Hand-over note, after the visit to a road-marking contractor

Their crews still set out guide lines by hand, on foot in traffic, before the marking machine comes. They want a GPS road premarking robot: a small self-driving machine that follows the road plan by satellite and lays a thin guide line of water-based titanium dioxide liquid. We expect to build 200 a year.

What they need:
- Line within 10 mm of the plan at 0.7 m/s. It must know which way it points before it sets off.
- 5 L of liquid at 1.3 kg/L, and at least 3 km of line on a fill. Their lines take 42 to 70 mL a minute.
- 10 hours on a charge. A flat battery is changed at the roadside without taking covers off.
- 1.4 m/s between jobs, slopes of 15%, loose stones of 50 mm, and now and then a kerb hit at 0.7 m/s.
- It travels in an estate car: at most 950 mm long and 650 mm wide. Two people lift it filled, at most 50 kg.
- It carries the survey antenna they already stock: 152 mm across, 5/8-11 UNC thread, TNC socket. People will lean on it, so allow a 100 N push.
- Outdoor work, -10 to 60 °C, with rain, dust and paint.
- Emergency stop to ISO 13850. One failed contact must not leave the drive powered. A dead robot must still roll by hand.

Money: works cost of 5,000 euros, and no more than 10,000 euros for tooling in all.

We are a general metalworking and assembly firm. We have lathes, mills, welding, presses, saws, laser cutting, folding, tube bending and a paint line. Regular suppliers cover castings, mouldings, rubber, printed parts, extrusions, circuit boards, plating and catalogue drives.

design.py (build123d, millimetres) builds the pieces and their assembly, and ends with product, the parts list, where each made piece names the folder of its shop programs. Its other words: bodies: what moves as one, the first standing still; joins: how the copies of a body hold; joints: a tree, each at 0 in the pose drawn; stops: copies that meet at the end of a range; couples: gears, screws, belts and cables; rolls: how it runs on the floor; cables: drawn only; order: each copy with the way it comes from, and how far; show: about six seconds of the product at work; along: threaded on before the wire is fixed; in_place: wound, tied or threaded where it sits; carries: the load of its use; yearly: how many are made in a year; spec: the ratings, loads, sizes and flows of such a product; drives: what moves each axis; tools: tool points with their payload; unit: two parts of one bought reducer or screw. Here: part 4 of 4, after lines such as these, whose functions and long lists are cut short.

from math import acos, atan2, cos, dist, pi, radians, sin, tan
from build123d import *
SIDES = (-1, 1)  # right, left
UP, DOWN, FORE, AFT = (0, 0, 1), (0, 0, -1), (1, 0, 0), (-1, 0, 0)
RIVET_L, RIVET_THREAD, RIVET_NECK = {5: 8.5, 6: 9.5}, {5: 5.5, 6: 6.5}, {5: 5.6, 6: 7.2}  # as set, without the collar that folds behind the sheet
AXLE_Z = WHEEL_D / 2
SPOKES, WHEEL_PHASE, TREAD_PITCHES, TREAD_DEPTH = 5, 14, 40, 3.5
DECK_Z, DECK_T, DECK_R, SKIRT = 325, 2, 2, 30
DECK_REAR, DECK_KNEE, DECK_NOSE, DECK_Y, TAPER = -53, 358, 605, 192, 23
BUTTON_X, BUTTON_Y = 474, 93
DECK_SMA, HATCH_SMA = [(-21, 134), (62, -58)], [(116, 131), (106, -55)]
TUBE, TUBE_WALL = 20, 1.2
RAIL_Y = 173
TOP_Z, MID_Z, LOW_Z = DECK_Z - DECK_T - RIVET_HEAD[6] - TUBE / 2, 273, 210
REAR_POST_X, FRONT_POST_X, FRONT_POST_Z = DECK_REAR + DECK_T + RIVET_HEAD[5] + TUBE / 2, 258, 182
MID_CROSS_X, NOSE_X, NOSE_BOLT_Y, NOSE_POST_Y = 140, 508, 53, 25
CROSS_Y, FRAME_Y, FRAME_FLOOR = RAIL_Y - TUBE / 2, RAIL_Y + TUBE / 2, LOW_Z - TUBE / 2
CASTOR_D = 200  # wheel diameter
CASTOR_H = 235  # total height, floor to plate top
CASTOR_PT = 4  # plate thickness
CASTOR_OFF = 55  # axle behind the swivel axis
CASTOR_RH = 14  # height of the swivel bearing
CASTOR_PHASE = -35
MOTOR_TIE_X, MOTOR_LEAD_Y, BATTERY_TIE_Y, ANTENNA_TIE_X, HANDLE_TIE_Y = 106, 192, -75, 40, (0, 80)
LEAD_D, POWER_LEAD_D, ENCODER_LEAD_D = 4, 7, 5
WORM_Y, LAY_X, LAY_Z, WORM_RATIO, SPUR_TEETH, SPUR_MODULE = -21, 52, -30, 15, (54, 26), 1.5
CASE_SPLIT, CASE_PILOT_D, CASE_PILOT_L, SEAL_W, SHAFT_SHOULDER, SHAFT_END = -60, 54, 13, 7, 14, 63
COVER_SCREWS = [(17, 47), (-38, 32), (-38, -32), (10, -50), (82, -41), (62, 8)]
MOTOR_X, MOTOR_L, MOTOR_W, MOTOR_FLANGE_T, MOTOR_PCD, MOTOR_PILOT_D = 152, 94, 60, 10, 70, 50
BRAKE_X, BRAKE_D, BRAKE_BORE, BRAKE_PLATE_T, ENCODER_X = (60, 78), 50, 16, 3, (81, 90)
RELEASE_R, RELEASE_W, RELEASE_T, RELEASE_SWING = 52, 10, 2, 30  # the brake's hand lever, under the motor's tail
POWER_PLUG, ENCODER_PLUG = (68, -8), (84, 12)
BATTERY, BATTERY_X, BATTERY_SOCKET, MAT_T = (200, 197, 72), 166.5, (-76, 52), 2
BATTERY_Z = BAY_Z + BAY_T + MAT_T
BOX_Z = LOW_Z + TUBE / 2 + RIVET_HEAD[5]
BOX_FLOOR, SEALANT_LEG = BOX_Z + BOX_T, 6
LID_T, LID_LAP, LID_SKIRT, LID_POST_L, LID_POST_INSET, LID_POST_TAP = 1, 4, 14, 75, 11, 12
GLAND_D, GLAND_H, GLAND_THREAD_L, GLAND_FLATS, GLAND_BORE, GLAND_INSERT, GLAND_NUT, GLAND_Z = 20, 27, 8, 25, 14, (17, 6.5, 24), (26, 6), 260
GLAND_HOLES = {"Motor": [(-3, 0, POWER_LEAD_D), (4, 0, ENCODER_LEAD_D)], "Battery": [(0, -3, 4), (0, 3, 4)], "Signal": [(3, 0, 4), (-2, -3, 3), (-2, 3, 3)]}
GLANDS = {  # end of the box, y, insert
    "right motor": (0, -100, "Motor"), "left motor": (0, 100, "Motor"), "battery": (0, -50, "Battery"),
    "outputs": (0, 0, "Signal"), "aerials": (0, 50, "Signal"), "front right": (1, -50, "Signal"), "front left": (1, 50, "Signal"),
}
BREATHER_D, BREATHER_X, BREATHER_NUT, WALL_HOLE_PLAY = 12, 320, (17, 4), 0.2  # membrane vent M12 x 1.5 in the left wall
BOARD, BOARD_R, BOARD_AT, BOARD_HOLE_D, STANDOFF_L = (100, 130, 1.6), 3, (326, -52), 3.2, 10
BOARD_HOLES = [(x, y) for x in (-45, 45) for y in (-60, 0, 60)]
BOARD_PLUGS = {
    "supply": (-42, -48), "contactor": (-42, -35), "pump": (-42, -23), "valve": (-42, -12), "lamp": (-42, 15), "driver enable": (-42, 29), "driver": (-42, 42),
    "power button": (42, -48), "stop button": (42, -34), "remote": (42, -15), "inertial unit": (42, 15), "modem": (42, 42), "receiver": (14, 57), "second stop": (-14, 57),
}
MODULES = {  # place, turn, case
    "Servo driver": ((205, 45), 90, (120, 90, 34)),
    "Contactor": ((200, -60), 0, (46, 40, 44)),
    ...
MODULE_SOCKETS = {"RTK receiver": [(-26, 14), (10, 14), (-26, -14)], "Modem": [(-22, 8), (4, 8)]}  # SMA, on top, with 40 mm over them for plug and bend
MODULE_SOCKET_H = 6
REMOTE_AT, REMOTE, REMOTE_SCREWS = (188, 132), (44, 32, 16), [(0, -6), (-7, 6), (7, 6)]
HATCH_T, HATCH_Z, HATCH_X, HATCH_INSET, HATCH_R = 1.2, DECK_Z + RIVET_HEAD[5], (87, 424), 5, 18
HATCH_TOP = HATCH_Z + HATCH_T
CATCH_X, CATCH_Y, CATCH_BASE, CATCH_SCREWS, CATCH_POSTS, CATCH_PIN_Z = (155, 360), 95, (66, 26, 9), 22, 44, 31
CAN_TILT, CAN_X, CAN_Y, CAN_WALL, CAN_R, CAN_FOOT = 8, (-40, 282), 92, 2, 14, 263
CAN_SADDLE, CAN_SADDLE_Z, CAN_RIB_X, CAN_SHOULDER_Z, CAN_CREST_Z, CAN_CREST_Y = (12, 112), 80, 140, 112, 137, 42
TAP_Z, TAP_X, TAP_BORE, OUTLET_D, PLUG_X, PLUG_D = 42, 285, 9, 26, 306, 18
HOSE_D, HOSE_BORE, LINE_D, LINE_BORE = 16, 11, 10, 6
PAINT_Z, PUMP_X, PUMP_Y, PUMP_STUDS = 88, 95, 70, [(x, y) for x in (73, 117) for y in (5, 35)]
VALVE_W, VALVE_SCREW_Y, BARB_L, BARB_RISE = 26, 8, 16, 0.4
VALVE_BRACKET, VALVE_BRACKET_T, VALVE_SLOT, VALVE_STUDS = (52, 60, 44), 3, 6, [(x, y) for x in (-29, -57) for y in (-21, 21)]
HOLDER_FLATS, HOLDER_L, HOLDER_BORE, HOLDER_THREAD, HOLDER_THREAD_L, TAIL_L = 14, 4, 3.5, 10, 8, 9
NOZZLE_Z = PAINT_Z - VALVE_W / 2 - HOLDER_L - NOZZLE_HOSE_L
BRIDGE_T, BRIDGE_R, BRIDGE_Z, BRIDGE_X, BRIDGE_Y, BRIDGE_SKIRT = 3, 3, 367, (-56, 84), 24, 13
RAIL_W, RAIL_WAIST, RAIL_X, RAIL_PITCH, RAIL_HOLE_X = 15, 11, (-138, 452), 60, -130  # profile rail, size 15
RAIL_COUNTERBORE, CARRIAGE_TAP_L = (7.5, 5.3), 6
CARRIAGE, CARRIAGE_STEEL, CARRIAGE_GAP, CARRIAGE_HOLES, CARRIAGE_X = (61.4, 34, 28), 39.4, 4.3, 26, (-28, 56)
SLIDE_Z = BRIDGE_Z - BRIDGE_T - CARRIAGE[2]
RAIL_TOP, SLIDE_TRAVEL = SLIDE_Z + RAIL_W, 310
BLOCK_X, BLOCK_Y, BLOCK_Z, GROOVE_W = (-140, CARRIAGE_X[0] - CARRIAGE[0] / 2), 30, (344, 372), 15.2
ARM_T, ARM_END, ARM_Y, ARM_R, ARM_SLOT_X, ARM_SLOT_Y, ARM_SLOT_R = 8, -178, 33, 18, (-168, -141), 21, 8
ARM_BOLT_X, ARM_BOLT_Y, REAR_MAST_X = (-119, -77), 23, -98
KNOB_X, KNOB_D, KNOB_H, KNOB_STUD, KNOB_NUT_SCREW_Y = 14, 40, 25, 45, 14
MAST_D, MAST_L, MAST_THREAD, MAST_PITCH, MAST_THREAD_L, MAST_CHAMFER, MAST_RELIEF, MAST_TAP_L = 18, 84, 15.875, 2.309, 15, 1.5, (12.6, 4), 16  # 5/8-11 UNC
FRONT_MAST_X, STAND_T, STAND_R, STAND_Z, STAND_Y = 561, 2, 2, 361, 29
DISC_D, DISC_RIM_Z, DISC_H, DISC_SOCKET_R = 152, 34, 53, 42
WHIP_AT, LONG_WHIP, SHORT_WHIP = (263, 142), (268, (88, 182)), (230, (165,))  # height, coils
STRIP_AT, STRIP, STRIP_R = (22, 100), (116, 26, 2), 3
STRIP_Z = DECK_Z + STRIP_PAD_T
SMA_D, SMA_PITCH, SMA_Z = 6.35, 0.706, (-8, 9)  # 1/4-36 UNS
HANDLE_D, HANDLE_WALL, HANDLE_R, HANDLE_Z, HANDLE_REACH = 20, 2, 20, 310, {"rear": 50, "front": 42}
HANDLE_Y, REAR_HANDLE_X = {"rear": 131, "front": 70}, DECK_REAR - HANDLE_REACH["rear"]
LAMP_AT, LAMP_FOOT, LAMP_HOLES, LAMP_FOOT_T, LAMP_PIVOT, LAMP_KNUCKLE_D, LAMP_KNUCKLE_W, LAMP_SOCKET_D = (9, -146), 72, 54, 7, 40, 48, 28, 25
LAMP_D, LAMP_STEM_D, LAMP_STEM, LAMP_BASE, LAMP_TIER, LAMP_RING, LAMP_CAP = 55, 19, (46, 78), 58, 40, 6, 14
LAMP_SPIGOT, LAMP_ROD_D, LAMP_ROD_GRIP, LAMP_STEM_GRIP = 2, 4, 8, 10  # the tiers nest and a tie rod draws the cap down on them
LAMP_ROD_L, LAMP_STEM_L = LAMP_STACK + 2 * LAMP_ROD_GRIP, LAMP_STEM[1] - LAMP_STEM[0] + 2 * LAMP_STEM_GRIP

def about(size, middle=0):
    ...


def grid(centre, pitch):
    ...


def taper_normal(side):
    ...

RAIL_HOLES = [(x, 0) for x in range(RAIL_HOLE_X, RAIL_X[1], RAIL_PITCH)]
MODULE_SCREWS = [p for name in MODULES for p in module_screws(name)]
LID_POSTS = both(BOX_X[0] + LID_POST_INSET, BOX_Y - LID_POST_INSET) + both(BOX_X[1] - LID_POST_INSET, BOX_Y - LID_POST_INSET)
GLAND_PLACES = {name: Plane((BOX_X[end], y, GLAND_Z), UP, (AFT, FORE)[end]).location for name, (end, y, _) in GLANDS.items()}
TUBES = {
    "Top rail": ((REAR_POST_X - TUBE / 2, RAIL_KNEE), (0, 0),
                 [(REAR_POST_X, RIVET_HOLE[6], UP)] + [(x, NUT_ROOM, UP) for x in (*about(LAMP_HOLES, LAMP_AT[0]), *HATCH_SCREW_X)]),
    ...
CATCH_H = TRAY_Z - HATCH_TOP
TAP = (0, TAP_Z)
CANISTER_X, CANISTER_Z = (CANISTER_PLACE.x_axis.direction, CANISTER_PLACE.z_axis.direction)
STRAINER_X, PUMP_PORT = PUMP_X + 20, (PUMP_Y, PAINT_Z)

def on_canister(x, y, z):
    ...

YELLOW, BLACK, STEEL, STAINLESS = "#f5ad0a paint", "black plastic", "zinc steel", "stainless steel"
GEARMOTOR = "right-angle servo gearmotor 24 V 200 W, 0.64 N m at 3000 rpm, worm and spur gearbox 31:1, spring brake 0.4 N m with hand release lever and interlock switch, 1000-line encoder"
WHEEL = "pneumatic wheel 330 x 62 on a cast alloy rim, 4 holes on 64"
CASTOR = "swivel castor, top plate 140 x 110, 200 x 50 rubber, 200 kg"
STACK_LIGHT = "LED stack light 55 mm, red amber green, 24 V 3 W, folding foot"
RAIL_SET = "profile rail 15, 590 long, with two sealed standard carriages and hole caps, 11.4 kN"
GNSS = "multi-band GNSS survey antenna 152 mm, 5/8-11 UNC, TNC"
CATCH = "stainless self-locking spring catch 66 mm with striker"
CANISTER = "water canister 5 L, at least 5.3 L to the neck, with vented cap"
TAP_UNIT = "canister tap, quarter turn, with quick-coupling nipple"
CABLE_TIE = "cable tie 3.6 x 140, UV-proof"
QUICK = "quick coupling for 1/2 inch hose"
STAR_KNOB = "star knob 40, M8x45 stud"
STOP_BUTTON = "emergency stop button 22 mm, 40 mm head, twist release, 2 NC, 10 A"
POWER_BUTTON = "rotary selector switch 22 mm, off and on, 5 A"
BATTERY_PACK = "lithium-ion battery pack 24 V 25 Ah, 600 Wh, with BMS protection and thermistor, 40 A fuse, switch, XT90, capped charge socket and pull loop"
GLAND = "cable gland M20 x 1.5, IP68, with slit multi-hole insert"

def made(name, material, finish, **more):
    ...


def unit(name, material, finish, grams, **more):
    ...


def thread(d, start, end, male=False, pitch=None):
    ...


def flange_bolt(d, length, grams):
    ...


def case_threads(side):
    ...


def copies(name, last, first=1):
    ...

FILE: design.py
PIECES = {name: entry for piece in [
    *[made(name, "mild steel S235", YELLOW) for name in (*TUBES, "Castor seat", "Motor plate", "Bridge seat", "Deck boss", "Deck")],
    *[made(name, "aluminium 5052-H32", YELLOW) for name in ("Battery tray", "Battery keeper")],
    *[made(name, "aluminium 5052-H32", "#9fb0b8 paint") for name in ("Right guard", "Left guard")],
    *[made(name, "stainless steel 304", STAINLESS) for name in ("Tank tray", "Slide bridge", "Mast stand", "Mast backing", "Knob backing")],
    *[made(name, "aluminium 6061-T6", "black paint") for name in ("Rail block", "Rail stop")],
    *[made(name, "stainless steel 304", "black paint") for name in ("Rear handle", "Front handle", "Handle insert")],
    made("Hatch", "stainless steel 430", STAINLESS),
    *[made(name, "aluminium 5052-H32", "black paint") for name in ("Electronics box", "Box lid", "Valve bracket")],
    *[made(name, "aluminium 6061-T6", "aluminium") for name in ("Antenna plate", "Handle lug", "Handle bar", "Wheel hub", "Hub cap")],
    made("Mast", "stainless steel 303", STAINLESS),
    made("Main board", "FR4", "green"),
] for name, entry in piece.items()} | {
    "Right gearbox case": unit(GEARMOTOR, "aluminium", "black paint", 620, threads=case_threads(-1)),
    "Left gearbox case": unit(GEARMOTOR, "aluminium", "black paint", 620, threads=case_threads(1)),
    "Right gearbox cover": unit(GEARMOTOR, "aluminium", "black paint", 130),
    "Left gearbox cover": unit(GEARMOTOR, "aluminium", "black paint", 130),
    "Output shaft": unit(GEARMOTOR, "steel", "steel", 680, threads=[thread(6, (0, 0, SHAFT_END), (0, 0, SHAFT_END - 18))]),
    "Layshaft": unit(GEARMOTOR, "steel", "steel", 190),
    "Worm wheel": unit(GEARMOTOR, "phosphor bronze", "bronze", 128),
    "Worm wheel key": unit(GEARMOTOR, "steel", "steel", 2.7),
    "Circlip": unit(GEARMOTOR, "spring steel", "blackened steel", 2),
    "Worm": unit(GEARMOTOR, "steel", "steel", 115),
    "Drive coupling": unit(GEARMOTOR, "aluminium", "aluminium", 34),
    **{f"Bearing {size} {part} ring": unit(GEARMOTOR, "bearing steel", "steel", grams / 2) for size, grams in (("6004", 68), ("6001", 22), ("608", 12)) for part in ("outer", "inner")},
    "Output shaft seal": unit(GEARMOTOR, "rubber NBR", "black rubber", 6),
    "Input shaft seal": unit(GEARMOTOR, "rubber NBR", "black rubber", 5),
    "Motor housing": unit(GEARMOTOR, "aluminium", "black paint", 225),
    "Motor end shield": unit(GEARMOTOR, "aluminium", "aluminium", 50),
    "Motor tail cover": unit(GEARMOTOR, "pa6", BLACK, 25),
    "Motor plugs": unit(GEARMOTOR, "pa6", BLACK, 12),
    "Motor stator": unit(GEARMOTOR, "steel", "copper", 330),
    "Motor rotor": unit(GEARMOTOR, "steel", "steel", 230),
    "Brake": unit(GEARMOTOR, "steel", STEEL, 160),
    "Brake plate": unit(GEARMOTOR, "steel", STEEL, 40),
    "Brake disc": unit(GEARMOTOR, "steel", "blackened steel", 25),
    "Brake release lever": unit(GEARMOTOR, "steel", STEEL, 17),
    "Encoder": unit(GEARMOTOR, "pa6", "green plastic", 10),
    "Encoder disc": unit(GEARMOTOR, "aluminium", "aluminium", 4),
    "Rim": unit(WHEEL, "aluminium", "black paint", 710),
    "Tyre": unit(WHEEL, "rubber", "black rubber", 800),
    "Inner tube": unit(WHEEL, "rubber", "black rubber", 140),
    "Key": unit("parallel key DIN6885 A 5 x 5 x 25, steel C45", "steel C45", "bright steel", 4.7),
    "Axle washer": unit("shaft end washer M6, 25 x 5, zinc steel", STEEL, STEEL, 18),
    "Castor plate": unit(CASTOR, STEEL, STEEL, 723),
    "Castor fork": unit(CASTOR, STEEL, STEEL, 1078),
    "Castor wheel": unit(CASTOR, "rubber", "black rubber", 1302),
    "Battery": unit(BATTERY_PACK, "abs", BLACK, 3500),
    "Battery strap": unit(BATTERY_PACK, "fabric", "black fabric", 4),
    "Battery mat": unit("self-adhesive cellular rubber pad 196 x 193 x 2", "foam", "black rubber", 15),
    "Battery pad": unit("self-adhesive cellular rubber strip 20 x 15 x 5", "foam", "black rubber", 0.25),
    **{name: flange_bolt(5, 16, 4.7) for name in ("Battery tray screw", "Box screw", "Leg screw")},
    "Deck bolt": flange_bolt(6, 16, 7.8),
    "Handle bolt, thread lock": flange_bolt(8, 20, 16.5),
    "Cap O-ring": {"bought": "ORING 24x2", "material": "rubber NBR"},
    "Thumb screw": unit("knurled thumb screw M5 x 8, with collar and nylon patch, head 20 x 11.5", STEEL, STEEL, 15, threads=[thread(5, (0, 0, 0), (0, 0, -8), True)]),
    "Pump": unit("diaphragm metering pump 24 V 3.6 W, 0.1 L/min, 2 bar, with suppression", "pp", BLACK, 180, threads=[thread(10, (STRAINER_X, *PUMP_PORT), (STRAINER_X - 9, *PUMP_PORT))]),
    "Strainer": unit("in-line strainer 80 mesh, M10x1 and 11 mm barb", "pp", "white plastic", 20, threads=[thread(10, (STRAINER_X, *PUMP_PORT), (STRAINER_X - 8, *PUMP_PORT), True)]),
    "Solenoid valve": unit("2/2 solenoid valve for water-based paint, stainless, normally closed, 24 V 4 W", STAINLESS, STAINLESS, 190,
                           threads=[thread(10, (0, 0, -VALVE_W / 2), (0, 0, HOLDER_THREAD_L + 1 - VALVE_W / 2))]
                           + [thread(4, (-VALVE_W / 2, y, 0), (7.5 - VALVE_W / 2, y, 0)) for y in about(2 * VALVE_SCREW_Y)]),
    "Nozzle holder": unit("hose tail M10x1 for 6 mm hose, stainless", STAINLESS, STAINLESS, 11, threads=[thread(HOLDER_THREAD, (0, 0, 0), (0, 0, HOLDER_THREAD_L), True)]),
    "Nozzle": unit("solid-stream nozzle 0.8 mm with a tail for 6 mm hose, stainless", STAINLESS, STAINLESS, 4.7),
    "Feed hose": unit("water hose 11 x 16, EPDM", "rubber EPDM", "#5e5a5a rubber", 110, tube=HOSE_D),
    "Pressure hose": unit("water hose 6 x 10, EPDM", "rubber EPDM", "black rubber", 7, tube=LINE_D),
    "Nozzle hose": unit("water hose 6 x 10, EPDM", "rubber EPDM", "black rubber", 2, tube=LINE_D),
    "Small hose clamp": unit("stepless ear clamp 10, stainless", STAINLESS, STAINLESS, 2),
    "Large hose clamp": unit("stepless ear clamp 16, stainless", STAINLESS, STAINLESS, 3),
    **{name: unit(CABLE_TIE, "pa6", BLACK, 0.5, flexible=True) for name in ("Rear hose tie", "Front hose tie", "Motor lead tie", "Lead tie", "Handle tie")},
    "Cable gland": unit(GLAND, "pa6", BLACK, 10, threads=[thread(GLAND_D, (0, 0, 0), (0, 0, -GLAND_THREAD_L), True, 1.5)]),
    **{f"{kind} gland insert": unit(GLAND, "rubber NBR", "black rubber", 3.5) for kind in GLAND_HOLES},
    "Gland nut": unit("lock nut M20 x 1.5 for a cable gland", "pa6", BLACK, 1.8, threads=[thread(GLAND_D, (0, 0, 0), (0, 0, GLAND_NUT[1]), pitch=1.5)]),
    "Breather": unit("membrane vent plug M12 x 1.5, IP68", "pa6", BLACK, 2, threads=[thread(BREATHER_D, (0, 0, 0), (0, 0, -GLAND_THREAD_L), True, 1.5)]),
    "Breather nut": unit("lock nut M12 x 1.5", "pa6", BLACK, 0.6, threads=[thread(BREATHER_D, (0, 0, 0), (0, 0, BREATHER_NUT[1]), pitch=1.5)]),
    "Corner sealant": unit("neutral-cure silicone sealant", "silicone", "black rubber", 1.4),
    "Lid gasket": unit("self-adhesive closed-cell EPDM sponge strip 8 x 5", "foam", "black rubber", 7),
    "Lid post": unit("hexagon spacer M4, female both ends, 7 x 75, aluminium", "aluminium", "aluminium", 8,
                     threads=[thread(4, (0, 0, end), (0, 0, abs(end - LID_POST_TAP))) for end in (0, LID_POST_L)]),
    "Lid screw": unit("button head sealing screw M4 x 8, with O-ring under the head, stainless", STAINLESS, STAINLESS, 1.2, threads=[thread(4, (0, 0, 0), (0, 0, -8), True)]),
    "Lamp grommet": unit("rubber grommet for a 12 mm hole, 12 x 8, 2 mm panel", "rubber EPDM", "black rubber", 0.95, flexible=True),
    "Servo driver": unit("two-channel servo driver 24 V, 2 x 12 A, 2 x 30 A peak, CAN, safe torque off input that also feeds its brake outputs", "aluminium", "black paint", 420),
    "Contactor": unit("DC contactor 60 A with mirror contact, coil 24 V 2 W", "pa6", BLACK, 110),
    "Fuse holder": unit("blade fuse holder with a self-resetting 3 A breaker", "pa6", "red plastic", 30),
    "RTK receiver": unit("two-antenna RTK position and heading receiver module, 5 V 2 W", "aluminium", "blue paint", 160),
    "Modem": unit("4G modem module, 5 V 2 W, external antenna sockets", "aluminium", "grey paint", 80),
    "Inertial unit": unit("inertial measurement unit, 5 V 0.3 W", "aluminium", "red paint", 30),
    "Remote receiver": unit("remote control receiver module, potted, 5 V 0.3 W, external antenna socket", "abs", BLACK, 25, threads=[thread(4, (*p, 0), (*p, -9)) for p in REMOTE_SCREWS]),
    "Power button body": unit(POWER_BUTTON, STAINLESS, STAINLESS, 30, threads=[thread(22, (0, 0, 0), (0, 0, -14), True, 1)]),
    "Power button cap": unit(POWER_BUTTON, STAINLESS, STAINLESS, 6),
    "Power legend plate": unit("legend plate 50 for a 22 mm button", "abs", "#e8d416 plastic", 2),
    "Emergency stop body": unit(STOP_BUTTON, STAINLESS, STAINLESS, 40, threads=[thread(22, (0, 0, 0), (0, 0, -14), True, 1)]),
    "Emergency stop head": unit(STOP_BUTTON, "aluminium", "#b5121b paint", 22),
    "Stop legend plate": unit("legend plate 60 for a 22 mm button", "abs", "#f0e414 plastic", 3),
    "Button nut": unit("panel nut M22x1", STAINLESS, STAINLESS, 5, threads=[thread(22, (0, 0, -DECK_T), (0, 0, -DECK_T - 4), pitch=1)]),
    "Aerial socket": unit("SMA bulkhead socket", "brass", "brass", 4, threads=[thread(SMA_D, (0, 0, 0), (0, 0, SMA_Z[1]), True, SMA_PITCH)]),
    "Aerial nut": unit("SMA panel nut 1/4-36", "brass", "brass", 0.4, threads=[thread(SMA_D, (0, 0, 0), (0, 0, 2), pitch=SMA_PITCH)]),
    "Strip pad": unit("self-adhesive closed-cell PE foam pad 116 x 26 x 10", "foam", "black rubber", 2),
    "Strip antenna": unit("self-adhesive strip antenna 2.4 GHz, SMA", "abs", "#9c2a30 plastic", 8),
    "Long whip antenna": unit("magnetic whip antenna 4G, 268 mm, SMA", "steel", BLACK, 45),
    "Short whip antenna": unit("magnetic whip antenna 868 MHz, 230 mm, SMA", "steel", BLACK, 40),
    "Lamp foot": unit(STACK_LIGHT, "pa6", BLACK, 70),
    "Lamp knuckle": unit(STACK_LIGHT, "pa6", BLACK, 28),
    "Lamp stem": unit(STACK_LIGHT, "aluminium", "aluminium", 12),
    "Lamp base": unit(STACK_LIGHT, "abs", BLACK, 45, threads=[thread(LAMP_ROD_D, *[(0, 0, LAMP_STEM[1] + LAMP_BASE - z) for z in (LAMP_ROD_GRIP, LAMP_SPIGOT)])]),
    "Lamp tie rod": unit(STACK_LIGHT, "steel", STEEL, 14, threads=[thread(LAMP_ROD_D, (0, 0, z), (0, 0, z + LAMP_ROD_GRIP), True) for z in (0, LAMP_ROD_L - LAMP_ROD_GRIP)]),
    "Green tier": unit(STACK_LIGHT, "pc", "#08c070 plastic", 28),
    "Amber tier": unit(STACK_LIGHT, "pc", "#f08c0a plastic", 28),
    "Red tier": unit(STACK_LIGHT, "pc", "#e61e2d plastic", 28),
    "Lamp ring": unit(STACK_LIGHT, "abs", BLACK, 3),
    "Lamp cap": unit(STACK_LIGHT, "abs", BLACK, 10, threads=[thread(LAMP_ROD_D, (0, 0, 0), (0, 0, LAMP_ROD_GRIP))]),
    "Profile rail": unit(RAIL_SET, "bearing steel", "ground steel", 855),
    "Rail cap": unit(RAIL_SET, "acetal", "green plastic", 0.3),
    "Carriage": unit(RAIL_SET, "bearing steel", "blackened steel", 180,
                     threads=[thread(4, (*p, CARRIAGE[2]), (*p, CARRIAGE[2] - CARRIAGE_TAP_L)) for p in grid((0, 0), (CARRIAGE_HOLES, CARRIAGE_HOLES))]),
    "Knob nut": unit("oval flange nut M8, stainless", STAINLESS, STAINLESS, 20, threads=[thread(8, (0, 0, 11), (0, 0, 0))]),
    "Star knob": unit(STAR_KNOB, "pa6, glass-filled", BLACK, 16),
    "Knob stud": unit(STAR_KNOB, STEEL, STEEL, 26, threads=[thread(8, (0, 0, 0), (0, 0, -KNOB_STUD), True)]),
    "Knob cap": unit(STAR_KNOB, "pa6", "#f0603c plastic", 0.4),
    "Antenna base": unit(GNSS, "aluminium", "black paint", 220, threads=[thread(MAST_THREAD, (0, 0, 0), (0, 0, MAST_THREAD_L + 2), pitch=MAST_PITCH)]),
    "Antenna element": unit(GNSS, "FR4", "copper", 130),
    "Antenna dome": unit(GNSS, "asa", "white plastic", 45),
    "Hatch trim": unit("edge trim 11 x 5.5, EPDM", "rubber EPDM", "black rubber", 80),
    "Tray trim": unit("edge trim 13 x 5, EPDM", "rubber EPDM", "black rubber", 70),
    "Catch body": unit(CATCH, STAINLESS, STAINLESS, 75, threads=[thread(4, (x, 0, 0), (x, 0, CATCH_BASE[2] - 1)) for x in about(CATCH_SCREWS)]),
    "Catch coil": unit(CATCH, STAINLESS, STAINLESS, 5),
    "Catch striker": unit(CATCH, STAINLESS, STAINLESS, 36, threads=[thread(4, (x, 0, CATCH_H), (x, 0, CATCH_H - 9)) for x in about(CATCH_SCREWS)]),
    "Canister": unit(CANISTER, "petg", "#1f6a9c clear plastic", 420, threads=[thread(OUTLET_D, (TAP_X - 2, *TAP), (TAP_X + 8, *TAP), True, 1.8)]),
    "Canister cap": unit(CANISTER, "pp", "#0a7de0 plastic", 55),
    "Vent plug": unit(CANISTER, "silicone", "white plastic", 4),
    "Pickup elbow": unit("silicone elbow 90 degrees, 8 x 14, legs cut to 30 and 36", "silicone", "white plastic", 7),
    "Tap body": unit(TAP_UNIT, "pp", "#20242c plastic", 30, threads=[thread(OUTLET_D, (TAP_X - 2, *TAP), (TAP_X + 8, *TAP), pitch=1.8)]),
    "Tap lever": unit(TAP_UNIT, "acetal", "#12a0a8 plastic", 18),
    "Coupling body": unit(QUICK, "abs", BLACK, 22),
    "Coupling sleeve": unit(QUICK, "abs", "#f23c22 plastic", 14),
    "Coupling grip": unit(QUICK, "tpe", BLACK, 4),
    "Coupling nut": unit(QUICK, "abs", "#f23c22 plastic", 6),
    **{f"Rivet nut M{d}": unit(f"flat-head steel rivet nut M{d} for sheet of 0.5 to 3, as set", STEEL, STEEL, grams, threads=[thread(d, (0, 0, RIVET_THREAD[d] - RIVET_L[d]), (0, 0, -RIVET_L[d]))])
       for d, grams in ((5, 2), (6, 4.3))},
    "Valve screw": {"bought": "ISO4762 M4x8", "material": "stainless steel A2", "finish": STAINLESS},
    **{name: {"bought": size} for size, names in {
        "ISO4017 M5x6": ("Guard screw",), "ISO4017 M5x8": ("Bracket screw",), "ISO4017 M5x12": ("Hatch screw", "Lamp screw", "Bridge bolt"),
        "ISO4017 M6x16": ("Gearbox bolt, thread lock",), "ISO4017 M6x20": ("Plate bolt", "Axle bolt, thread lock"),
        "ISO4017 M8x25": ("Wheel bolt, thread lock",), "ISO4017 M10x25": ("Castor bolt",),
        "ISO4762 M3x8": ("Board screw",), "ISO4762 M3x12": ("Knob nut screw",), "ISO4762 M4x8": ("Carriage screw",), "ISO4762 M4x12": ("Cover screw",),
        "ISO4762 M5x20": ("Motor screw",), "ISO4762 M8x20": ("Mast screw, thread lock",),
        "ISO7380 M4x8": ("Catch screw",), "ISO7380 M4x25": ("Rail screw, thread lock",), "ISO7380 M5x25": ("Lamp clamp screw",),
        "ISO10511 M4": ("Stud nut", "Module nut"), "ISO7040 M5": ("Lamp clamp nut",), "ISO7040 M10": ("Castor nut",), "CLINCH M5": ("Clinch nut M5",),
        "MAGNET 26x5": ("Whip magnet",), "STANDOFF M3x10": ("Standoff",), "STUD M4x12": ("Stud", "Box stud")}.items() for name in names},
}

HANDS = (("right", -1, 1), ("left", 1, 2))  # name, side, number of its copies
CASTOR_AXLE_AT = (NOSE_X - CASTOR_OFF * cos(radians(CASTOR_PHASE)), -CASTOR_OFF * sin(radians(CASTOR_PHASE)), CASTOR_D / 2)
CASTOR_AXLE_WAY = (-sin(radians(CASTOR_PHASE)), cos(radians(CASTOR_PHASE)), 0)
LAMP_HINGE = (*LAMP_AT, DECK_Z + LAMP_PIVOT)
BOARD_TOP = BOX_Z + STANDOFF_L + BOARD[2]


def pick(k, *names):
    return [f"{name}-{k}" for name in names]


def share(name, k, count):
    """The k-th run of so many copies."""
    return copies(name, k * count, (k - 1) * count + 1)


def drive_bodies(hand, k):
    small = share("Bearing 6001 inner ring", k, 4)
    return {f"{hand} wheel": pick(k, "Output shaft", "Key", "Wheel hub", "Axle washer", "Axle bolt, thread lock", "Hub cap", "Cap O-ring", "Rim", "Tyre", "Inner tube")
            + share("Wheel bolt, thread lock", k, 4) + share("Bearing 6004 inner ring", k, 2),
            f"{hand} layshaft": pick(k, "Layshaft", "Worm wheel", "Worm wheel key") + small[:2],
            f"{hand} rotor": pick(k, "Worm", "Drive coupling", "Motor rotor", "Brake disc", "Encoder disc") + small[2:] + share("Bearing 608 inner ring", k, 2),
            f"{hand} brake release": pick(k, "Brake release lever")}


def gearmotor(hand, k):
    return (pick(1, f"{hand.title()} gearbox case", f"{hand.title()} gearbox cover")
            + pick(k, "Output shaft", "Layshaft", "Worm wheel", "Worm wheel key", "Worm", "Circlip", "Drive coupling", "Output shaft seal", "Input shaft seal", "Motor housing",
                   "Motor tail cover", "Motor plugs", "Motor stator", "Motor rotor", "Motor end shield", "Brake plate", "Brake", "Brake disc", "Brake release lever", "Encoder", "Encoder disc")
            + [c for size, count in (("6004", 2), ("6001", 4), ("608", 2)) for part in ("outer", "inner") for c in share(f"Bearing {size} {part} ring", k, count)])


def joint(name, kind, moves, at, axis, on="chassis", **more):
    return {"name": name, "type": kind, "on": on, "moves": moves, "at": list(at), "axis": list(axis), **more}


def joined(names, to, how):
    return [[name, to, how] for name in names]


def side_frame_welds(hand, k):
    low, mid, nose = *share("Side rail", k, 2), f"{hand.title()} nose rail-1"
    top, rear, front, upper, lower, plate, seat, post, brace = pick(k, "Top rail", "Rear post", "Front post", "Upper spacer", "Lower spacer", "Motor plate", "Bridge seat", "Nose post", "Castor brace")
    pairs = [(rail, post) for rail in (low, mid, top) for post in (rear, front)] + [
        (upper, top), (upper, mid), (lower, mid), (lower, low), (plate, low), (plate, rear), (nose, top), (nose, "Nose cross tube-1"),
        ("Rear cross tube-1", rear), ("Floor cross tube-1", low), ("Floor cross tube-2", front), ("Top cross tube-1", top),
        (seat, "Top cross tube-1"), (post, "Nose cross tube-1"), (post, "Castor seat-1"), (brace, "Floor cross tube-2"), (brace, front), (brace, "Castor seat-1")]
    return [[a, b, "weld"] for a, b in pairs]


def put(names, way=UP, travel=40):
    return {"put": [names] if isinstance(names, str) else names, "from": list(way), "travel": travel}


def group(name, first, *steps):
    return {"group": name, "steps": [{"put": [first] if isinstance(first, str) else first}, *steps]}


def side_frame(hand, side, k):
    low, mid = share("Side rail", k, 2)
    return group(f"{hand} side frame", low, put(f"Rear post-{k}", AFT), put(f"Front post-{k}", FORE), put(f"Lower spacer-{k}", (0, side, 0)), put(mid, (0, side, 0)),
                 put(f"Upper spacer-{k}", (0, side, 0)), put(f"Top rail-{k}"), put(f"Motor plate-{k}", (0, side, 0)))


def drive_steps(hand, side, k):
    out, inward = (0, side, 0), (0, -side, 0)
    key_side = (-sin(radians(WHEEL_PHASE)), 0, -cos(radians(WHEEL_PHASE)))
    # The gearmotor is bought with its cover and motor screwed on
    return [group(f"{hand} gearmotor", gearmotor(hand, k), put(share("Cover screw", k, len(COVER_SCREWS)), inward), put(share("Motor screw", k, 4), FORE, 100)),
            {"put": [f"@{hand} gearmotor"], "path": [[0, -70 * side, 0], [0, 0, -200]]},
            put(share("Gearbox bolt, thread lock", k, 4), out), put(f"Key-{k}", key_side, 10), put(f"Wheel hub-{k}", out, 70),
            put(f"Axle washer-{k}", out), put(f"Axle bolt, thread lock-{k}", out, 50),
            group(f"{hand} hub cap", f"Hub cap-{k}", put(f"Cap O-ring-{k}", inward, 15)), put(f"@{hand} hub cap", out)]


def gland_steps():
    kinds = [kind for _, _, kind in GLANDS.values()]
    return [step for k, (end, _, kind) in enumerate(GLANDS.values(), 1)
            for step in (put([f"Cable gland-{k}", f"{kind} gland insert-{kinds[:k].count(kind)}"], (AFT, FORE)[end], 20), put(f"Gland nut-{k}", (FORE, AFT)[end], 15))]


def skirt_steps(name, side, k, sense):
    names = share(name, k, 4)
    return [put(names[:2], (0, sense * side, 0), 15), put(names[2:], Vector(taper_normal(side)) * sense, 15)]


LAMP_NEST = ["Lamp knuckle-1", "Lamp stem-1", "Lamp base-1", "Green tier-1", "Lamp ring-1", "Amber tier-1", "Lamp ring-2", "Red tier-1", "Lamp cap-1"]
LAMP_TOWER = [*LAMP_NEST, "Lamp tie rod-1"]
RAIL_CAPS = copies("Rail cap", len(RAIL_HOLES) - 3)
HOSE_TIES = ["Rear hose tie-1", "Front hose tie-1"]
LEAD_TIES = {"Motor lead tie-1": "Side rail-1", "Motor lead tie-2": "Side rail-3", "Lead tie-1": "Rear cross tube-1", "Lead tie-2": "Side rail-4",
             "Handle tie-1": "Front handle-1", "Handle tie-2": "Rear handle-1", "Handle tie-3": "Rear handle-1"}
STUDS, BOX_STUDS = len(PUMP_STUDS + VALVE_STUDS), len(MODULE_SCREWS + LID_POSTS)


def lead(d, *points, colour="black"):
    """A cable through points on the chassis, or (body, point); a point may be followed by its direction."""
    rows = [list(p) if isinstance(p[0], str) else ["chassis", *p] if isinstance(p[0], tuple) else ["chassis", p] for p in points]
    for i, row in enumerate(rows):
        if len(row) == 2:
            row.append(tuple((Vector(rows[min(i + 1, len(rows) - 1)][1]) - Vector(rows[max(i - 1, 0)][1])).normalized()))
    return {"d": d, "finish": f"{colour} rubber", "through": rows}


def plug(name, dy=0, way=DOWN):
    """Where a lead meets its socket on the main board."""
    return (BOARD_AT[0] + BOARD_PLUGS[name][0], BOARD_AT[1] + BOARD_PLUGS[name][1] + dy, BOARD_TOP), way


def battery_pole(dy):
    return BATTERY_X - BATTERY[0] / 2 - 12, BATTERY_SOCKET[0] + dy, BATTERY_Z + BATTERY_SOCKET[1]


def at_battery_tie(lane):
    return (REAR_POST_X + lane * LEAD_D / 2, BATTERY_TIE_Y, MID_Z - (TUBE + LEAD_D) / 2), (0, 1, 0)


def through(gland, hole):
    """Into the box by that hole of a gland's insert."""
    end, _, kind = GLANDS[gland]
    return [(tuple((GLAND_PLACES[gland] * Pos(*GLAND_HOLES[kind][hole][:2], z)).position), (FORE, AFT)[end]) for z in (GLAND_H, -GLAND_THREAD_L)]


def coax_plug(name, k):
    """Straight down, for the length of its plug, onto a module's socket."""
    (x, y), _, (_, _, height) = MODULES[name]
    return [((x + MODULE_SOCKETS[name][k][0], y + MODULE_SOCKETS[name][k][1], BOX_FLOOR + height + MODULE_SOCKET_H + z), DOWN) for z in (20, 0)]


def under_rear_handle(y):
    return (REAR_HANDLE_X, y, HANDLE_Z - (HANDLE_D + LEAD_D) / 2), (0, 1, 0)


def motor_lead(hand, side, socket, size, height, d, hole, end_y):
    x, z, y = MOTOR_X + socket[0] - size / 2 - 12, AXLE_Z + side * socket[1], side * (FRAME_Y + WORM_Y + MOTOR_W / 2 + height / 2)
    lane = 6.4 * hole - 3.2
    inside = [((136, -72, 248 + 7 * hole), (0, 1, 0)), ((136, end_y - 24, 247 + 7 * hole), (0, 1, 0))] if side < 0 else []
    return lead(d, ((x, y, z), AFT), (162, side * (199 + 5 * hole), z + 10), (130, side * (197 + 4 * hole), 196 + lane),
                (MOTOR_TIE_X, side * MOTOR_LEAD_Y, LOW_Z + lane), (72, side * 191, 230 + lane), (46, side * 170, 245 + lane), ((42, side * 135, 256 + lane), (0, -side, 0)),
                *through(f"{hand} motor", hole), *inside, ((160, end_y, 246 + 7 * hole), FORE), colour="grey")


product = {
    "name": "GPS road premarking robot",
    "yearly": 200,
    "pieces": PIECES,
    "bodies": {
        "chassis": ["Deck-1"],
        **drive_bodies("right", 1), **drive_bodies("left", 2),
        "castor fork": ["Castor fork-1"],
        "castor wheel": ["Castor wheel-1"],
        "antenna arm": pick(1, "Profile rail", "Rail block", "Rail stop", "Antenna plate") + RAIL_CAPS + copies("Rail screw, thread lock", 3) + copies("Plate bolt", 4)
        + pick(2, "Mast", "Mast screw, thread lock", "Antenna base", "Antenna element", "Antenna dome"),
        "knob": pick(1, "Star knob", "Knob stud", "Knob cap"),
        "lamp": LAMP_TOWER,
        "tap lever": ["Tap lever-1"],
        "stop button": ["Emergency stop head-1"],
        "power button": ["Power button cap-1"],
    },
    "joins": [
        *[row for hand, _, k in HANDS for row in side_frame_welds(hand, k)], ["Deck boss-1", "Rear cross tube-1", "weld"],  # MIG; the handles' inserts TIG
        *joined(share("Handle insert", 1, 2), "Rear handle-1", "weld"), *joined(share("Handle insert", 2, 2), "Front handle-1", "weld"),
        ["Rivet nut M6-1", "Top rail-1", "crimp"], ["Rivet nut M6-2", "Top rail-2", "crimp"], *joined(copies("Rivet nut M6", 4, 3), "Nose cross tube-1", "crimp"),
        ["Rivet nut M5-1", "Rear post-1", "crimp"], ["Rivet nut M5-2", "Rear post-2", "crimp"],
        *[[f"Rivet nut M5-{n}", f"Floor cross tube-{k}", "crimp"] for k, numbers in ((1, (3, 4, 7, 8)), (2, (5, 6, 9, 10))) for n in numbers],
        *joined(copies("Rivet nut M5", 18, 11), "Deck-1", "crimp"),
        *joined(copies("Clinch nut M5", 4), "Right guard-1", "press"), *joined(copies("Clinch nut M5", 8, 5), "Left guard-1", "press"),
        *joined(copies("Clinch nut M5", 14, 9), "Deck-1", "press"), *joined(copies("Clinch nut M5", 16, 15) + copies("Stud", STUDS), "Battery tray-1", "press"),
        *joined(copies("Box stud", BOX_STUDS) + copies("Standoff", len(BOARD_HOLES)), "Electronics box-1", "press"),
        *joined(copies("Corner sealant", 4), "Electronics box-1", "glue"), ["Lid gasket-1", "Box lid-1", "glue"], ["Lamp grommet-1", "Deck-1", "snap"],
        *[row for k in (1, 2) for row in joined(pick(k, "Hub cap", "Wheel hub"), f"Cap O-ring-{k}", "press")],  # only the ring is squeezed, and its friction holds the cap
        *joined(["Battery mat-1", *copies("Battery pad", 2)], "Battery tray-1", "glue"),
        ["Battery-1", "Battery mat-1", "rests"],  # the keeper holds it down and pushes it into the pads
        ["Hatch trim-1", "Hatch-1", "press"], ["Tray trim-1", "Tank tray-1", "press"],
        *joined(["Tank tray-1", "Tray trim-1"], "Canister-1", "rests"),
        ["Whip magnet-1", "Long whip antenna-1", "glue"], ["Whip magnet-2", "Short whip antenna-1", "glue"], *joined(copies("Whip magnet", 2), "Hatch-1", "magnet"),
        *joined(["Strip antenna-1", "Deck-1"], "Strip pad-1", "glue"),  # each by its own adhesive
        *joined(RAIL_CAPS, "Profile rail-1", "press"),
        ["Pickup elbow-1", "Canister-1", "press"],
        ["Coupling body-1", "Tap body-1", "snap"], ["Feed hose-1", "Strainer-1", "press"], ["Large hose clamp-1", "Feed hose-1", "crimp"],
        ["Feed hose-1", "Coupling body-1", "press"],  # the coupling's nut also draws a collet shut on the hose
        *[[upper, lower, "press"] for lower, upper in zip(LAMP_NEST, LAMP_NEST[1:])],  # sold whole: the stem is screwed in, and the tie rod holds the nested tiers
        *[[tie, tube, "tie"] for tie, tube in LEAD_TIES.items()],
        *joined(HOSE_TIES, "Feed hose-1", "tie"), *joined(HOSE_TIES, "Left guard-1", "tie"),
        *joined(["Pump-1", "Solenoid valve-1"], "Pressure hose-1", "press"), *joined(copies("Small hose clamp", 2), "Pressure hose-1", "crimp"),
        *joined(["Nozzle holder-1", "Nozzle-1"], "Nozzle hose-1", "press"), *joined(copies("Small hose clamp", 4, 3), "Nozzle hose-1", "crimp"),
    ],
    # The canister's cap unscrews, the coupling's sleeve slides and the catches let go as sold: they have no joints here
    "joints": [
        *[row for hand, side, k in HANDS for row in (
            joint(f"{hand} wheel", "hinge", f"{hand} wheel", (0, side * FRAME_Y, AXLE_Z), (0, 1, 0)),
            joint(f"{hand} layshaft", "hinge", f"{hand} layshaft", (LAY_X, side * (FRAME_Y + WORM_Y), AXLE_Z + LAY_Z), (0, 1, 0)),
            joint(f"{hand} rotor", "hinge", f"{hand} rotor", (MOTOR_X, side * (FRAME_Y + WORM_Y), AXLE_Z), FORE),
            joint(f"{hand} brake release", "hinge", f"{hand} brake release", (MOTOR_X + BRAKE_X[1], side * (FRAME_Y + WORM_Y), AXLE_Z), (side, 0, 0),
                  range=[0, RELEASE_SWING], holds_by=pick(k, "Brake release lever", "Brake")))],
        joint("castor swivel", "hinge", "castor fork", (NOSE_X, 0, CASTOR_H - CASTOR_PT - CASTOR_RH), UP),
        joint("castor wheel", "hinge", "castor wheel", CASTOR_AXLE_AT, CASTOR_AXLE_WAY, on="castor fork"),
        joint("knob", "screw", "knob", (KNOB_X, 0, BRIDGE_Z), UP, pitch=1.25, range=[0, 21 * 360], comes_out=True),
        joint("antenna slide", "slide", "antenna arm", (KNOB_X, 0, SLIDE_Z + RAIL_W / 2), AFT, range=[0, SLIDE_TRAVEL], after={"knob": 180}, holds_by=["Knob stud-1", "Profile rail-1"]),
        joint("lamp hinge", "hinge", "lamp", LAMP_HINGE, (0, -1, 0), range=[0, 90], holds_by=["Lamp knuckle-1", "Lamp foot-1"]),
        joint("tap", "hinge", "tap lever", on_canister(PLUG_X, *TAP), CANISTER_Z, range=[0, 90], holds_by=["Tap lever-1", "Tap body-1"]),
        joint("stop button", "slide", "stop button", (BUTTON_X, BUTTON_Y, DECK_Z), DOWN, range=[0, 5], holds_by=["Emergency stop head-1", "Emergency stop body-1"]),
        joint("power button", "hinge", "power button", (BUTTON_X, -BUTTON_Y, DECK_Z), UP, range=[0, 90], holds_by=["Power button cap-1", "Power button body-1"]),
    ],
    "stops": [
        {"joint": "antenna slide", "at": 0, "between": ["Rail block-1", "Carriage-1"]},
        {"joint": "antenna slide", "at": SLIDE_TRAVEL, "between": ["Rail stop-1", "Carriage-2"]},
        *[{"joint": "lamp hinge", "at": at, "between": ["Lamp knuckle-1", "Lamp foot-1"]} for at in (0, 90)],
        *[{"joint": "tap", "at": at, "between": ["Tap lever-1", "Tap body-1"]} for at in (0, 90)],
        *[{"joint": f"{hand} brake release", "at": at, "between": pick(k, "Brake release lever", "Motor tail cover")} for hand, _, k in HANDS for at in (0, RELEASE_SWING)],
    ],
    "couples": [row for hand, _, k in HANDS for row in (
        {"follows": f"{hand} layshaft", "drive": f"{hand} wheel", "ratio": -SPUR_TEETH[0] / SPUR_TEETH[1], "between": pick(k, "Layshaft", "Output shaft"), "unit": True},
        {"follows": f"{hand} rotor", "drive": f"{hand} layshaft", "ratio": WORM_RATIO, "between": pick(k, "Worm", "Worm wheel"), "unit": True})],
    # 0.64 N m x 31 x 0.68 efficiency. The castor would lift at 0.64 g: the driver ramps the speed at 1.5 m/s2, which takes 11 N m up a 15% slope, so that the peak
    # comes only against a step; the brakes hold 12 N m a wheel and stop the robot at 0.5 to 0.6 g. With both release levers turned it is pushed by hand, for the worm runs back
    "drives": [{"joint": f"{hand} wheel", "by": pick(k, "Motor stator", "Motor rotor"), "rated": 13, "peak": 25, "speed": 570, "brake": True} for hand, _, k in HANDS],
    "rolls": {"along": [1, 0, 0], "wheels": [["right wheel", "Tyre-1"], ["left wheel", "Tyre-2"], ["castor wheel", "Castor wheel-1"]]},
    # The wetted threads take pipe sealant
    "tools": [{"on": "Canister-1", "at": on_canister(CAN_FOOT / 2, 0, CAN_SADDLE_Z / 2), "payload_kg": 6.5}],
    "carries": [{"on": ["Tank tray-1"], "newtons": 65}],
    # Supply rails
    #   24 V pack, 25 Ah, with its own switch and 40 A fuse -> contactor -> servo driver (2 x 12 A rated, peak set to 2 x 21 A), on 4 mm2 leads. It is charged in place
    #   24 V logic: 3 A breaker -> main board with its 2 A fuse -> power button -> board; from it 5 V, 1.5 A for the modules and 3.3 V for the controller
    # Motors, brakes and the levers' switches: servo driver, one lead of 4 x 1 and 4 x 0.25 mm2 each. Encoders: servo driver, one screened lead each. Driver: CAN from the main board
    # Stop button, first contact: feeds the coils of the contactor and the brake relay, the pump, the valve and, through a diode, the 50 ohm that charge the driver before the contactor closes
    # Stop button, second contact, on a lead and plug of its own: feeds, through the brake relay on the main board, the driver's safe torque off input and both brake coils, so the brakes drop whatever its bus holds.
    #   The coasting motors give 17 V at most. The board reads both contacts ahead of the relay, the feed behind it and the contactor's mirror contact, and does not start while they disagree
    # Pump, valve, contactor coil, brake relay coil and the three lamp tiers: low-side switches on the main board
    # RTK receiver, modem, inertial unit, remote receiver: 5 V and a serial port each from the main board; antennas on coaxial leads
    "cables": [
        lead(LEAD_D, (battery_pole(4), AFT), (0, -64, 158), (-52, -64, 134), (-70, -86, 146), (-46, -96, 205), (-38, -98, 245), at_battery_tie(1), (-18, -56, 256), (35, -54, 256),
             *through("battery", 0), (145, -58, 264), ((177, -62, 258), FORE), colour="red"),
        lead(LEAD_D, (battery_pole(-4), AFT), (0, -72, 150), (-54, -68, 126), (-77, -90, 140), (-52, -100, 203), (-43, -100, 245), at_battery_tie(-1), (-22, -51, 256), (35, -48, 256),
             *through("battery", 1), (144, -47, 263), (165, -36, 251), ((170, -15, 244), (0, 1, 0))),
        lead(4, ((188, -52, 266), UP), (182, -34, 286), (170, -13, 278), ((167, -6, 256), DOWN), colour="red"),
        lead(2, ((177, -72, 246), AFT), (160, -92, 240), ((175, -112, 235), FORE), colour="red"),
        lead(2, ((225, -112, 236), FORE), (262, -110, 256), plug("supply", -2.5), colour="red"),
        lead(2, ((250, -10, 236), FORE), (264, -50, 244), (272, -88, 256), plug("supply", 2.5)),
        lead(3, ((223, -66, 250), FORE), (262, -80, 264), plug("contactor")),
        lead(3, ((250, 14, 248), FORE), (274, 0, 258), plug("driver")),
        lead(3, ((250, 0, 248), FORE), (274, -14, 258), plug("driver enable")),
        *[motor_lead(hand, side, POWER_PLUG, 17, 14, POWER_LEAD_D, 0, y) for hand, side, y in (("right", -1, 8), ("left", 1, 92))],
        *[motor_lead(hand, side, ENCODER_PLUG, 13, 11, ENCODER_LEAD_D, 1, y) for hand, side, y in (("right", -1, 8), ("left", 1, 92))],
        lead(3, ((PUMP_X, -12, PAINT_Z), (0, -1, 0)), (104, -80, 94), (108, -114, 125), (104, -114, 190), (64, -78, 222), (46, -30, 244), *through("outputs", 1),
             (160, -22, 270), (250, -50, 280), (280, -70, 262), plug("pump")),
        lead(3, ((0, -VALVE_W / 2 - 34, PAINT_Z), (0, -1, 0)), (45, -80, 92), (100, -112, 104), (114, -116, 140), (109, -117, 194), (60, -78, 228), (41, -26, 246), *through("outputs", 2),
             (160, -16, 272), (250, -42, 282), (280, -60, 262), plug("valve")),
        lead(4, ("lamp", (LAMP_AT[0], LAMP_AT[1], LAMP_HINGE[2] + LAMP_STEM[1] + LAMP_BASE - LAMP_ROD_GRIP - 2), DOWN), ("lamp", (LAMP_AT[0], LAMP_AT[1] - 3, LAMP_HINGE[2] + 24), DOWN),
             ((LAMP_AT[0] - 9, LAMP_AT[1], LAMP_HINGE[2]), DOWN), ((LAMP_AT[0], LAMP_AT[1] + 2.5, LAMP_HINGE[2] - 24), DOWN), ((*LAMP_AT, DECK_Z - DECK_T), DOWN), ((*LAMP_AT, 302), DOWN),
             (12, -120, 278), (30, -36, 270), *through("outputs", 0), (165, 2, 280), (250, -26, 286), (280, -35, 262), plug("lamp")),
        lead(3, ((BUTTON_X, -BUTTON_Y, DECK_Z - 37), DOWN), (452, -66, 262), *through("front right", 2), (358, -68, 264), (362, -94, 256), plug("power button")),
        lead(3, ((BUTTON_X + 5, BUTTON_Y, DECK_Z - 39), DOWN), (470, 50, 258), (448, -28, 256), *through("front right", 1), (352, -60, 264), (360, -80, 254), plug("stop button")),
        lead(3, ((BUTTON_X - 5, BUTTON_Y, DECK_Z - 39), DOWN), (452, 68, 262), *through("front left", 2), (345, 34, 262), (317, 11, 256), plug("second stop")),
        lead(3, ((124, 13, 242), UP), (138, 16, 278), (250, -8, 290), (352, -30, 276), plug("inertial unit")),
        lead(3, ((350, 26, 244), UP), (359, 8, 264), plug("modem")),
        lead(3, ((346, 72, 250), UP), (343, 40, 276), plug("receiver")),
        # The hatch's two leads lie in loops on the box's lid, so that it can be laid beside the robot
        lead(4, ((REMOTE_AT[0] + REMOTE[0] / 2, REMOTE_AT[1], 316), FORE), (270, 100, 308), (240, 40, 306), (186, -10, 306), (230, -70, 306), (400, -54, 306), ((436, -51, 285), DOWN),
             *through("front right", 0), ((361, -60, 252), (0.1, -0.7, -0.7)), plug("remote")),
        lead(3, ((*HATCH_SMA[1], HATCH_Z - 8), DOWN), (118, -44, 303), (170, 60, 302), (260, 20, 301), (300, -30, 301), (340, 40, 301), (404, 53, 304), ((434, 53, 281), DOWN),
             *through("front left", 1), (354, 50, 268), (338, 47, 284), *coax_plug("Modem", 1)),

        # The rear antenna's slack for the slide hangs in the battery bay, between the deck's legs; from the handle on it lies still.
        lead(4, ("antenna arm", (REAR_MAST_X - DISC_SOCKET_R, 0, BLOCK_Z[1] + ARM_T + MAST_L + 4), DOWN), ("antenna arm", (sum(ARM_SLOT_X) / 2, 0, BLOCK_Z[1]), DOWN),
             (-142, 8, 300), (-108, 26, 225), (-72, 24, 172), (-56, -12, 176), (-76, -36, 235), (-98, -28, 286), *[under_rear_handle(y) for y in HANDLE_TIE_Y],
             (-85, 103, 303), (-66, 126, 338), (-42, 162, 350), (-14, 192, 338), ((-6, 199, 312), DOWN), (2, 194, 291), (18, 180, 286),
             ((ANTENNA_TIE_X, RAIL_Y, MID_Z + (TUBE + LEAD_D) / 2), FORE), (62, 150, 286), (54, 104, 280), (52, 70, 268), *through("aerials", 0),
             (165, 70, 278), (250, 100, 288), ((282, 106, 290), FORE), *coax_plug("RTK receiver", 0)),
        lead(4, ((FRONT_MAST_X, DISC_SOCKET_R, STAND_Z + MAST_L + 4), DOWN), (566, 24, 426), (575, 8, 396), (590, -8, 367), (612, -26, 340), (629, -24, 317),
             ((DECK_NOSE + HANDLE_REACH["front"] - (HANDLE_D + LEAD_D) / 2, 0, HANDLE_Z), (0, 1, 0)), (626, 26, 297), (596, 46, 278), (520, 52, 268), *through("front left", 0),
             (350, 64, 276), (335, 91, 290), *coax_plug("RTK receiver", 1)),
        *[lead(3, ((WHIP_AT[0] - 15, s * WHIP_AT[1], HATCH_TOP + 4), AFT), (200, s * 156, 333), *bend, ((*p, HATCH_Z + SMA_Z[1]), DOWN))
          for s, p, bend in ((1, HATCH_SMA[0], [(135, 146, 352)]), (-1, HATCH_SMA[1], [(118, -140, 335), (106, -80, 358)]))],
        lead(2, *[((STRIP_AT[0] - STRIP[0] / 2 - x, STRIP_AT[1], STRIP_Z + STRIP[2] / 2), AFT) for x in (0, 5)],
             (-50, 113, 344), (-33, 130, 352), ((*DECK_SMA[0], DECK_Z + 7), DOWN)),
        lead(2, ((*HATCH_SMA[0], HATCH_Z - 8), DOWN), (134, 131, 305), ((REMOTE_AT[0] - REMOTE[0] / 2, REMOTE_AT[1], 316), FORE)),
        lead(3, ((*DECK_SMA[0], DECK_Z - DECK_T - 8), DOWN), (-10, 116, 284), (30, 66, 264), *through("aerials", 2), (165, 56, 274), (262, 74, 286), (284, 78, 289), *coax_plug("RTK receiver", 2)),
        lead(3, ((*DECK_SMA[1], DECK_Z - DECK_T - 8), DOWN), (58, -34, 286), (50, 22, 270), *through("aerials", 1), (165, 44, 274), (262, 45, 282), (288, 46, 283), *coax_plug("Modem", 0)),
    ],
    "order": [
        *[side_frame(*hand) for hand in HANDS],
        {"put": ["@right side frame"]},
        put(["Rear cross tube-1", "Top cross tube-1", "Floor cross tube-1", "Floor cross tube-2"], (0, 1, 0)), put("@left side frame", (0, 1, 0)),
        put(pick(1, "Right nose rail", "Left nose rail", "Deck boss") + copies("Bridge seat", 2)), put("Nose cross tube-1"),
        put(copies("Nose post", 2), DOWN), put("Castor seat-1", DOWN), put(copies("Castor brace", 2), DOWN),
        put(copies("Rivet nut M6", 4) + copies("Rivet nut M5", 6, 3)), put(copies("Rivet nut M5", 2), AFT), put(copies("Rivet nut M5", 10, 7), DOWN),
        put(pick(1, "Castor plate", "Castor fork", "Castor wheel"), DOWN), *[put(copies("Castor nut", 4)[k::2], (0, side, 0)) for k, side in enumerate(SIDES)], put(copies("Castor bolt", 4)),
        *[step for hand in HANDS for step in drive_steps(*hand)],
        group("battery tray", "Battery tray-1", put(copies("Stud", STUDS)), put(copies("Clinch nut M5", 16, 15), DOWN), put(["Battery mat-1", *copies("Battery pad", 2)], UP, 100),
              put("Valve bracket-1", DOWN), put(copies("Stud nut", STUDS, 5), DOWN, 15),
              put("Solenoid valve-1", FORE), put(copies("Valve screw", 2), AFT, 12), put("Pump-1", DOWN), put(copies("Stud nut", 4), DOWN, 15), put("Strainer-1", FORE),
              put("Nozzle holder-1", DOWN), put("Nozzle hose-1", DOWN), put("Nozzle-1", DOWN),
              {"put": ["Pressure hose-1"], "in_place": "threaded"}, {"put": copies("Small hose clamp", 4), "in_place": "threaded"}),
        put("@battery tray", DOWN, 120), put(copies("Battery tray screw", 4), DOWN),
        group("electronics", "Electronics box-1", put(copies("Box stud", BOX_STUDS) + copies("Standoff", len(BOARD_HOLES)), DOWN), {"put": copies("Corner sealant", 4), "in_place": "poured"},
              put(copies("Lid post", 4), UP, 90), *gland_steps(), put("Breather-1", (0, 1, 0), 20), put("Breather nut-1", (0, -1, 0), 15),
              put(pick(1, *MODULES), UP, 90), {"put": ["Main board-1"], "path": [[0, 0, 6], [-12, 0, 0], [0, 0, 90]]},
              put(copies("Board screw", len(BOARD_HOLES)) + copies("Module nut", len(MODULE_SCREWS)), UP, 90)),
        put("@electronics", UP, 120), put(copies("Box screw", 4), UP, 110),
        *[group(f"{end} handle", f"{end.title()} handle-1", put(share("Handle insert", k, 2), way, 24)) for end, k, way in (("rear", 1, FORE), ("front", 2, AFT))],
        *[group(f"{hand} guard", f"{hand.title()} guard-1", *skirt_steps("Clinch nut M5", side, k, -1)) for hand, side, k in HANDS],
        group("front mast", "Mast stand-1", put("Mast-1"), put("Mast backing-1", DOWN), put("Mast screw, thread lock-1", DOWN)),
        group("deck", "Deck-1", put(copies("Clinch nut M5", 14, 9), DOWN), put(copies("Rivet nut M5", 18, 11)),
              put(copies("Handle lug", 2), FORE), put("@rear handle", AFT), put(share("Handle bolt, thread lock", 1, 2), FORE),
              put("Handle bar-1", AFT), put("@front handle", FORE), put(share("Handle bolt, thread lock", 2, 2), AFT), put("Lamp grommet-1", DOWN, 20),
              put(pick(1, "Power legend plate", "Stop legend plate", "Strip pad")), put("Strip antenna-1"), put(pick(1, "Power button body", "Power button cap"), UP, 50),
              put(pick(1, "Emergency stop body", "Emergency stop head"), UP, 50), put(copies("Button nut", 2), DOWN, 50), put(copies("Aerial socket", 2), DOWN), put(copies("Aerial nut", 2)),
              *[step for hand, side, k in HANDS for step in (put(f"@{hand} guard", DOWN), *skirt_steps("Guard screw", side, k, 1))],
              put("@front mast"), put(copies("Bracket screw", 2))),
        put("@deck", UP, 200), put(copies("Leg screw", 2), AFT), put(copies("Deck bolt", 5)),
        group("lid", "Box lid-1", put("Lid gasket-1", DOWN, 20)), put("@lid", UP, 60), put(copies("Lid screw", 4)),
        {"put": ["Battery-1", "Battery strap-1"], "path": [[-140, 0, 0], [0, 0, 27], [-300, 0, 0]]},
        {"put": ["Battery keeper-1"], "path": [[-48, 0, 0], [0, 0, 32], [-200, 0, 0]]}, {"put": copies("Thumb screw", 2), "path": [[0, 0, 36], [-200, 0, 0]]},
        # Each edge trim is pushed on from the coil, along its edge
        group("hatch", "Hatch-1", {"put": ["Hatch trim-1"], "in_place": "wound"}, put(share("Aerial socket", 2, 2), DOWN), put(share("Aerial nut", 2, 2)),
              put("Remote receiver-1", DOWN), put(copies("Catch screw", 19, 17)),
              *[put(pick(k, "Catch body", "Catch striker") + share("Catch coil", k, 2)) for k in range(1, 5)], put(copies("Catch screw", 8), DOWN)),
        put("@hatch"), put(copies("Hatch screw", 8)),
        group("rear mast", "Antenna plate-1", put("Mast-2"), put("Mast screw, thread lock-2", DOWN)),
        group("bridge", "Slide bridge-1", put("Knob backing-1", DOWN), put("Knob nut-1"), put(copies("Knob nut screw", 2))),
        group("slide", ["Profile rail-1", *RAIL_CAPS, *copies("Carriage", 2)], put("@bridge"), put(copies("Carriage screw", 8)),
              put(["Rail block-1", "Rail stop-1"]), put(copies("Rail screw, thread lock", 3), DOWN), put("@rear mast"), put(copies("Plate bolt", 4))),
        put("@slide"), put(copies("Bridge bolt", 4)), put(pick(1, "Star knob", "Knob stud", "Knob cap")),
        put(["Lamp foot-1", *LAMP_TOWER]),
        put("Lamp clamp nut-1", (0, 1, 0), 20), put("Lamp clamp screw-1", (0, -1, 0)), put(copies("Lamp screw", 4), UP, 24),
        group("tank tray", "Tank tray-1", {"put": ["Tray trim-1"], "in_place": "wound"}), put("@tank tray"), put(copies("Catch screw", 16, 9)),
        *[step for _, side, k in HANDS for step in (put(pick(k, "Rim", "Tyre", "Inner tube"), (0, side, 0), 80), put(share("Wheel bolt, thread lock", k, 4), (0, side, 0)))],
        group("canister", pick(1, "Canister", "Canister cap", "Vent plug"), {"put": ["Pickup elbow-1"], "in_place": "threaded"}, put(pick(1, "Tap body", "Tap lever"), CANISTER_X),
              put(pick(1, "Coupling body", "Coupling sleeve", "Coupling grip", "Coupling nut"), CANISTER_X)),
        put("@canister", UP, 80), {"put": ["Feed hose-1"], "in_place": "threaded"}, {"put": ["Large hose clamp-1"], "in_place": "threaded"},
        {"put": [*HOSE_TIES, *LEAD_TIES], "in_place": "tied"},
        *[put(pick(k, "Antenna base", "Antenna element", "Antenna dome")) for k in (1, 2)],
        *[step for k, size in ((1, "Long"), (2, "Short")) for step in (group(f"whip {k}", f"{size} whip antenna-1", put(f"Whip magnet-{k}", DOWN)), put(f"@whip {k}"))],
    ],
    "show": [
        {"move": {"lamp hinge": 60, "knob": 180}, "seconds": 0.7},
        {"move": {"lamp hinge": 0, "antenna slide": SLIDE_TRAVEL}, "seconds": 1.3},
        {"move": {"knob": 0}, "light": True, "seconds": 0.4},
        {"move": {"castor swivel": -CASTOR_PHASE, "roll": 140}, "seconds": 0.4},
        {"move": {"roll": 2240}, "seconds": 3, "steady": True},
    ],
    "spec": {
        "grams": 33000,
        # Each handle with its share of the filled robot, and a hand's push on each antenna
        "loads": [{"on": "Rear handle-1", "newtons": 260, "way": UP}, {"on": "Front handle-1", "newtons": 190, "way": UP},
                  {"on": "Antenna plate-1", "newtons": 100, "way": DOWN}, {"on": "Mast-1", "newtons": 100, "way": AFT}],
        "volts": 24, "watts": 55, "run_hours": 10, "use": "outdoor", "celsius": [-10, 60],
        "flows": [{"of": "water-based paint", "bar": 2, "in": on_canister(TAP_X, *TAP), "out": [0, 0, NOZZLE_Z], "open": {"tap": 0}, "shut": {"tap": 90}, "bore": 2.5}],
    },
}
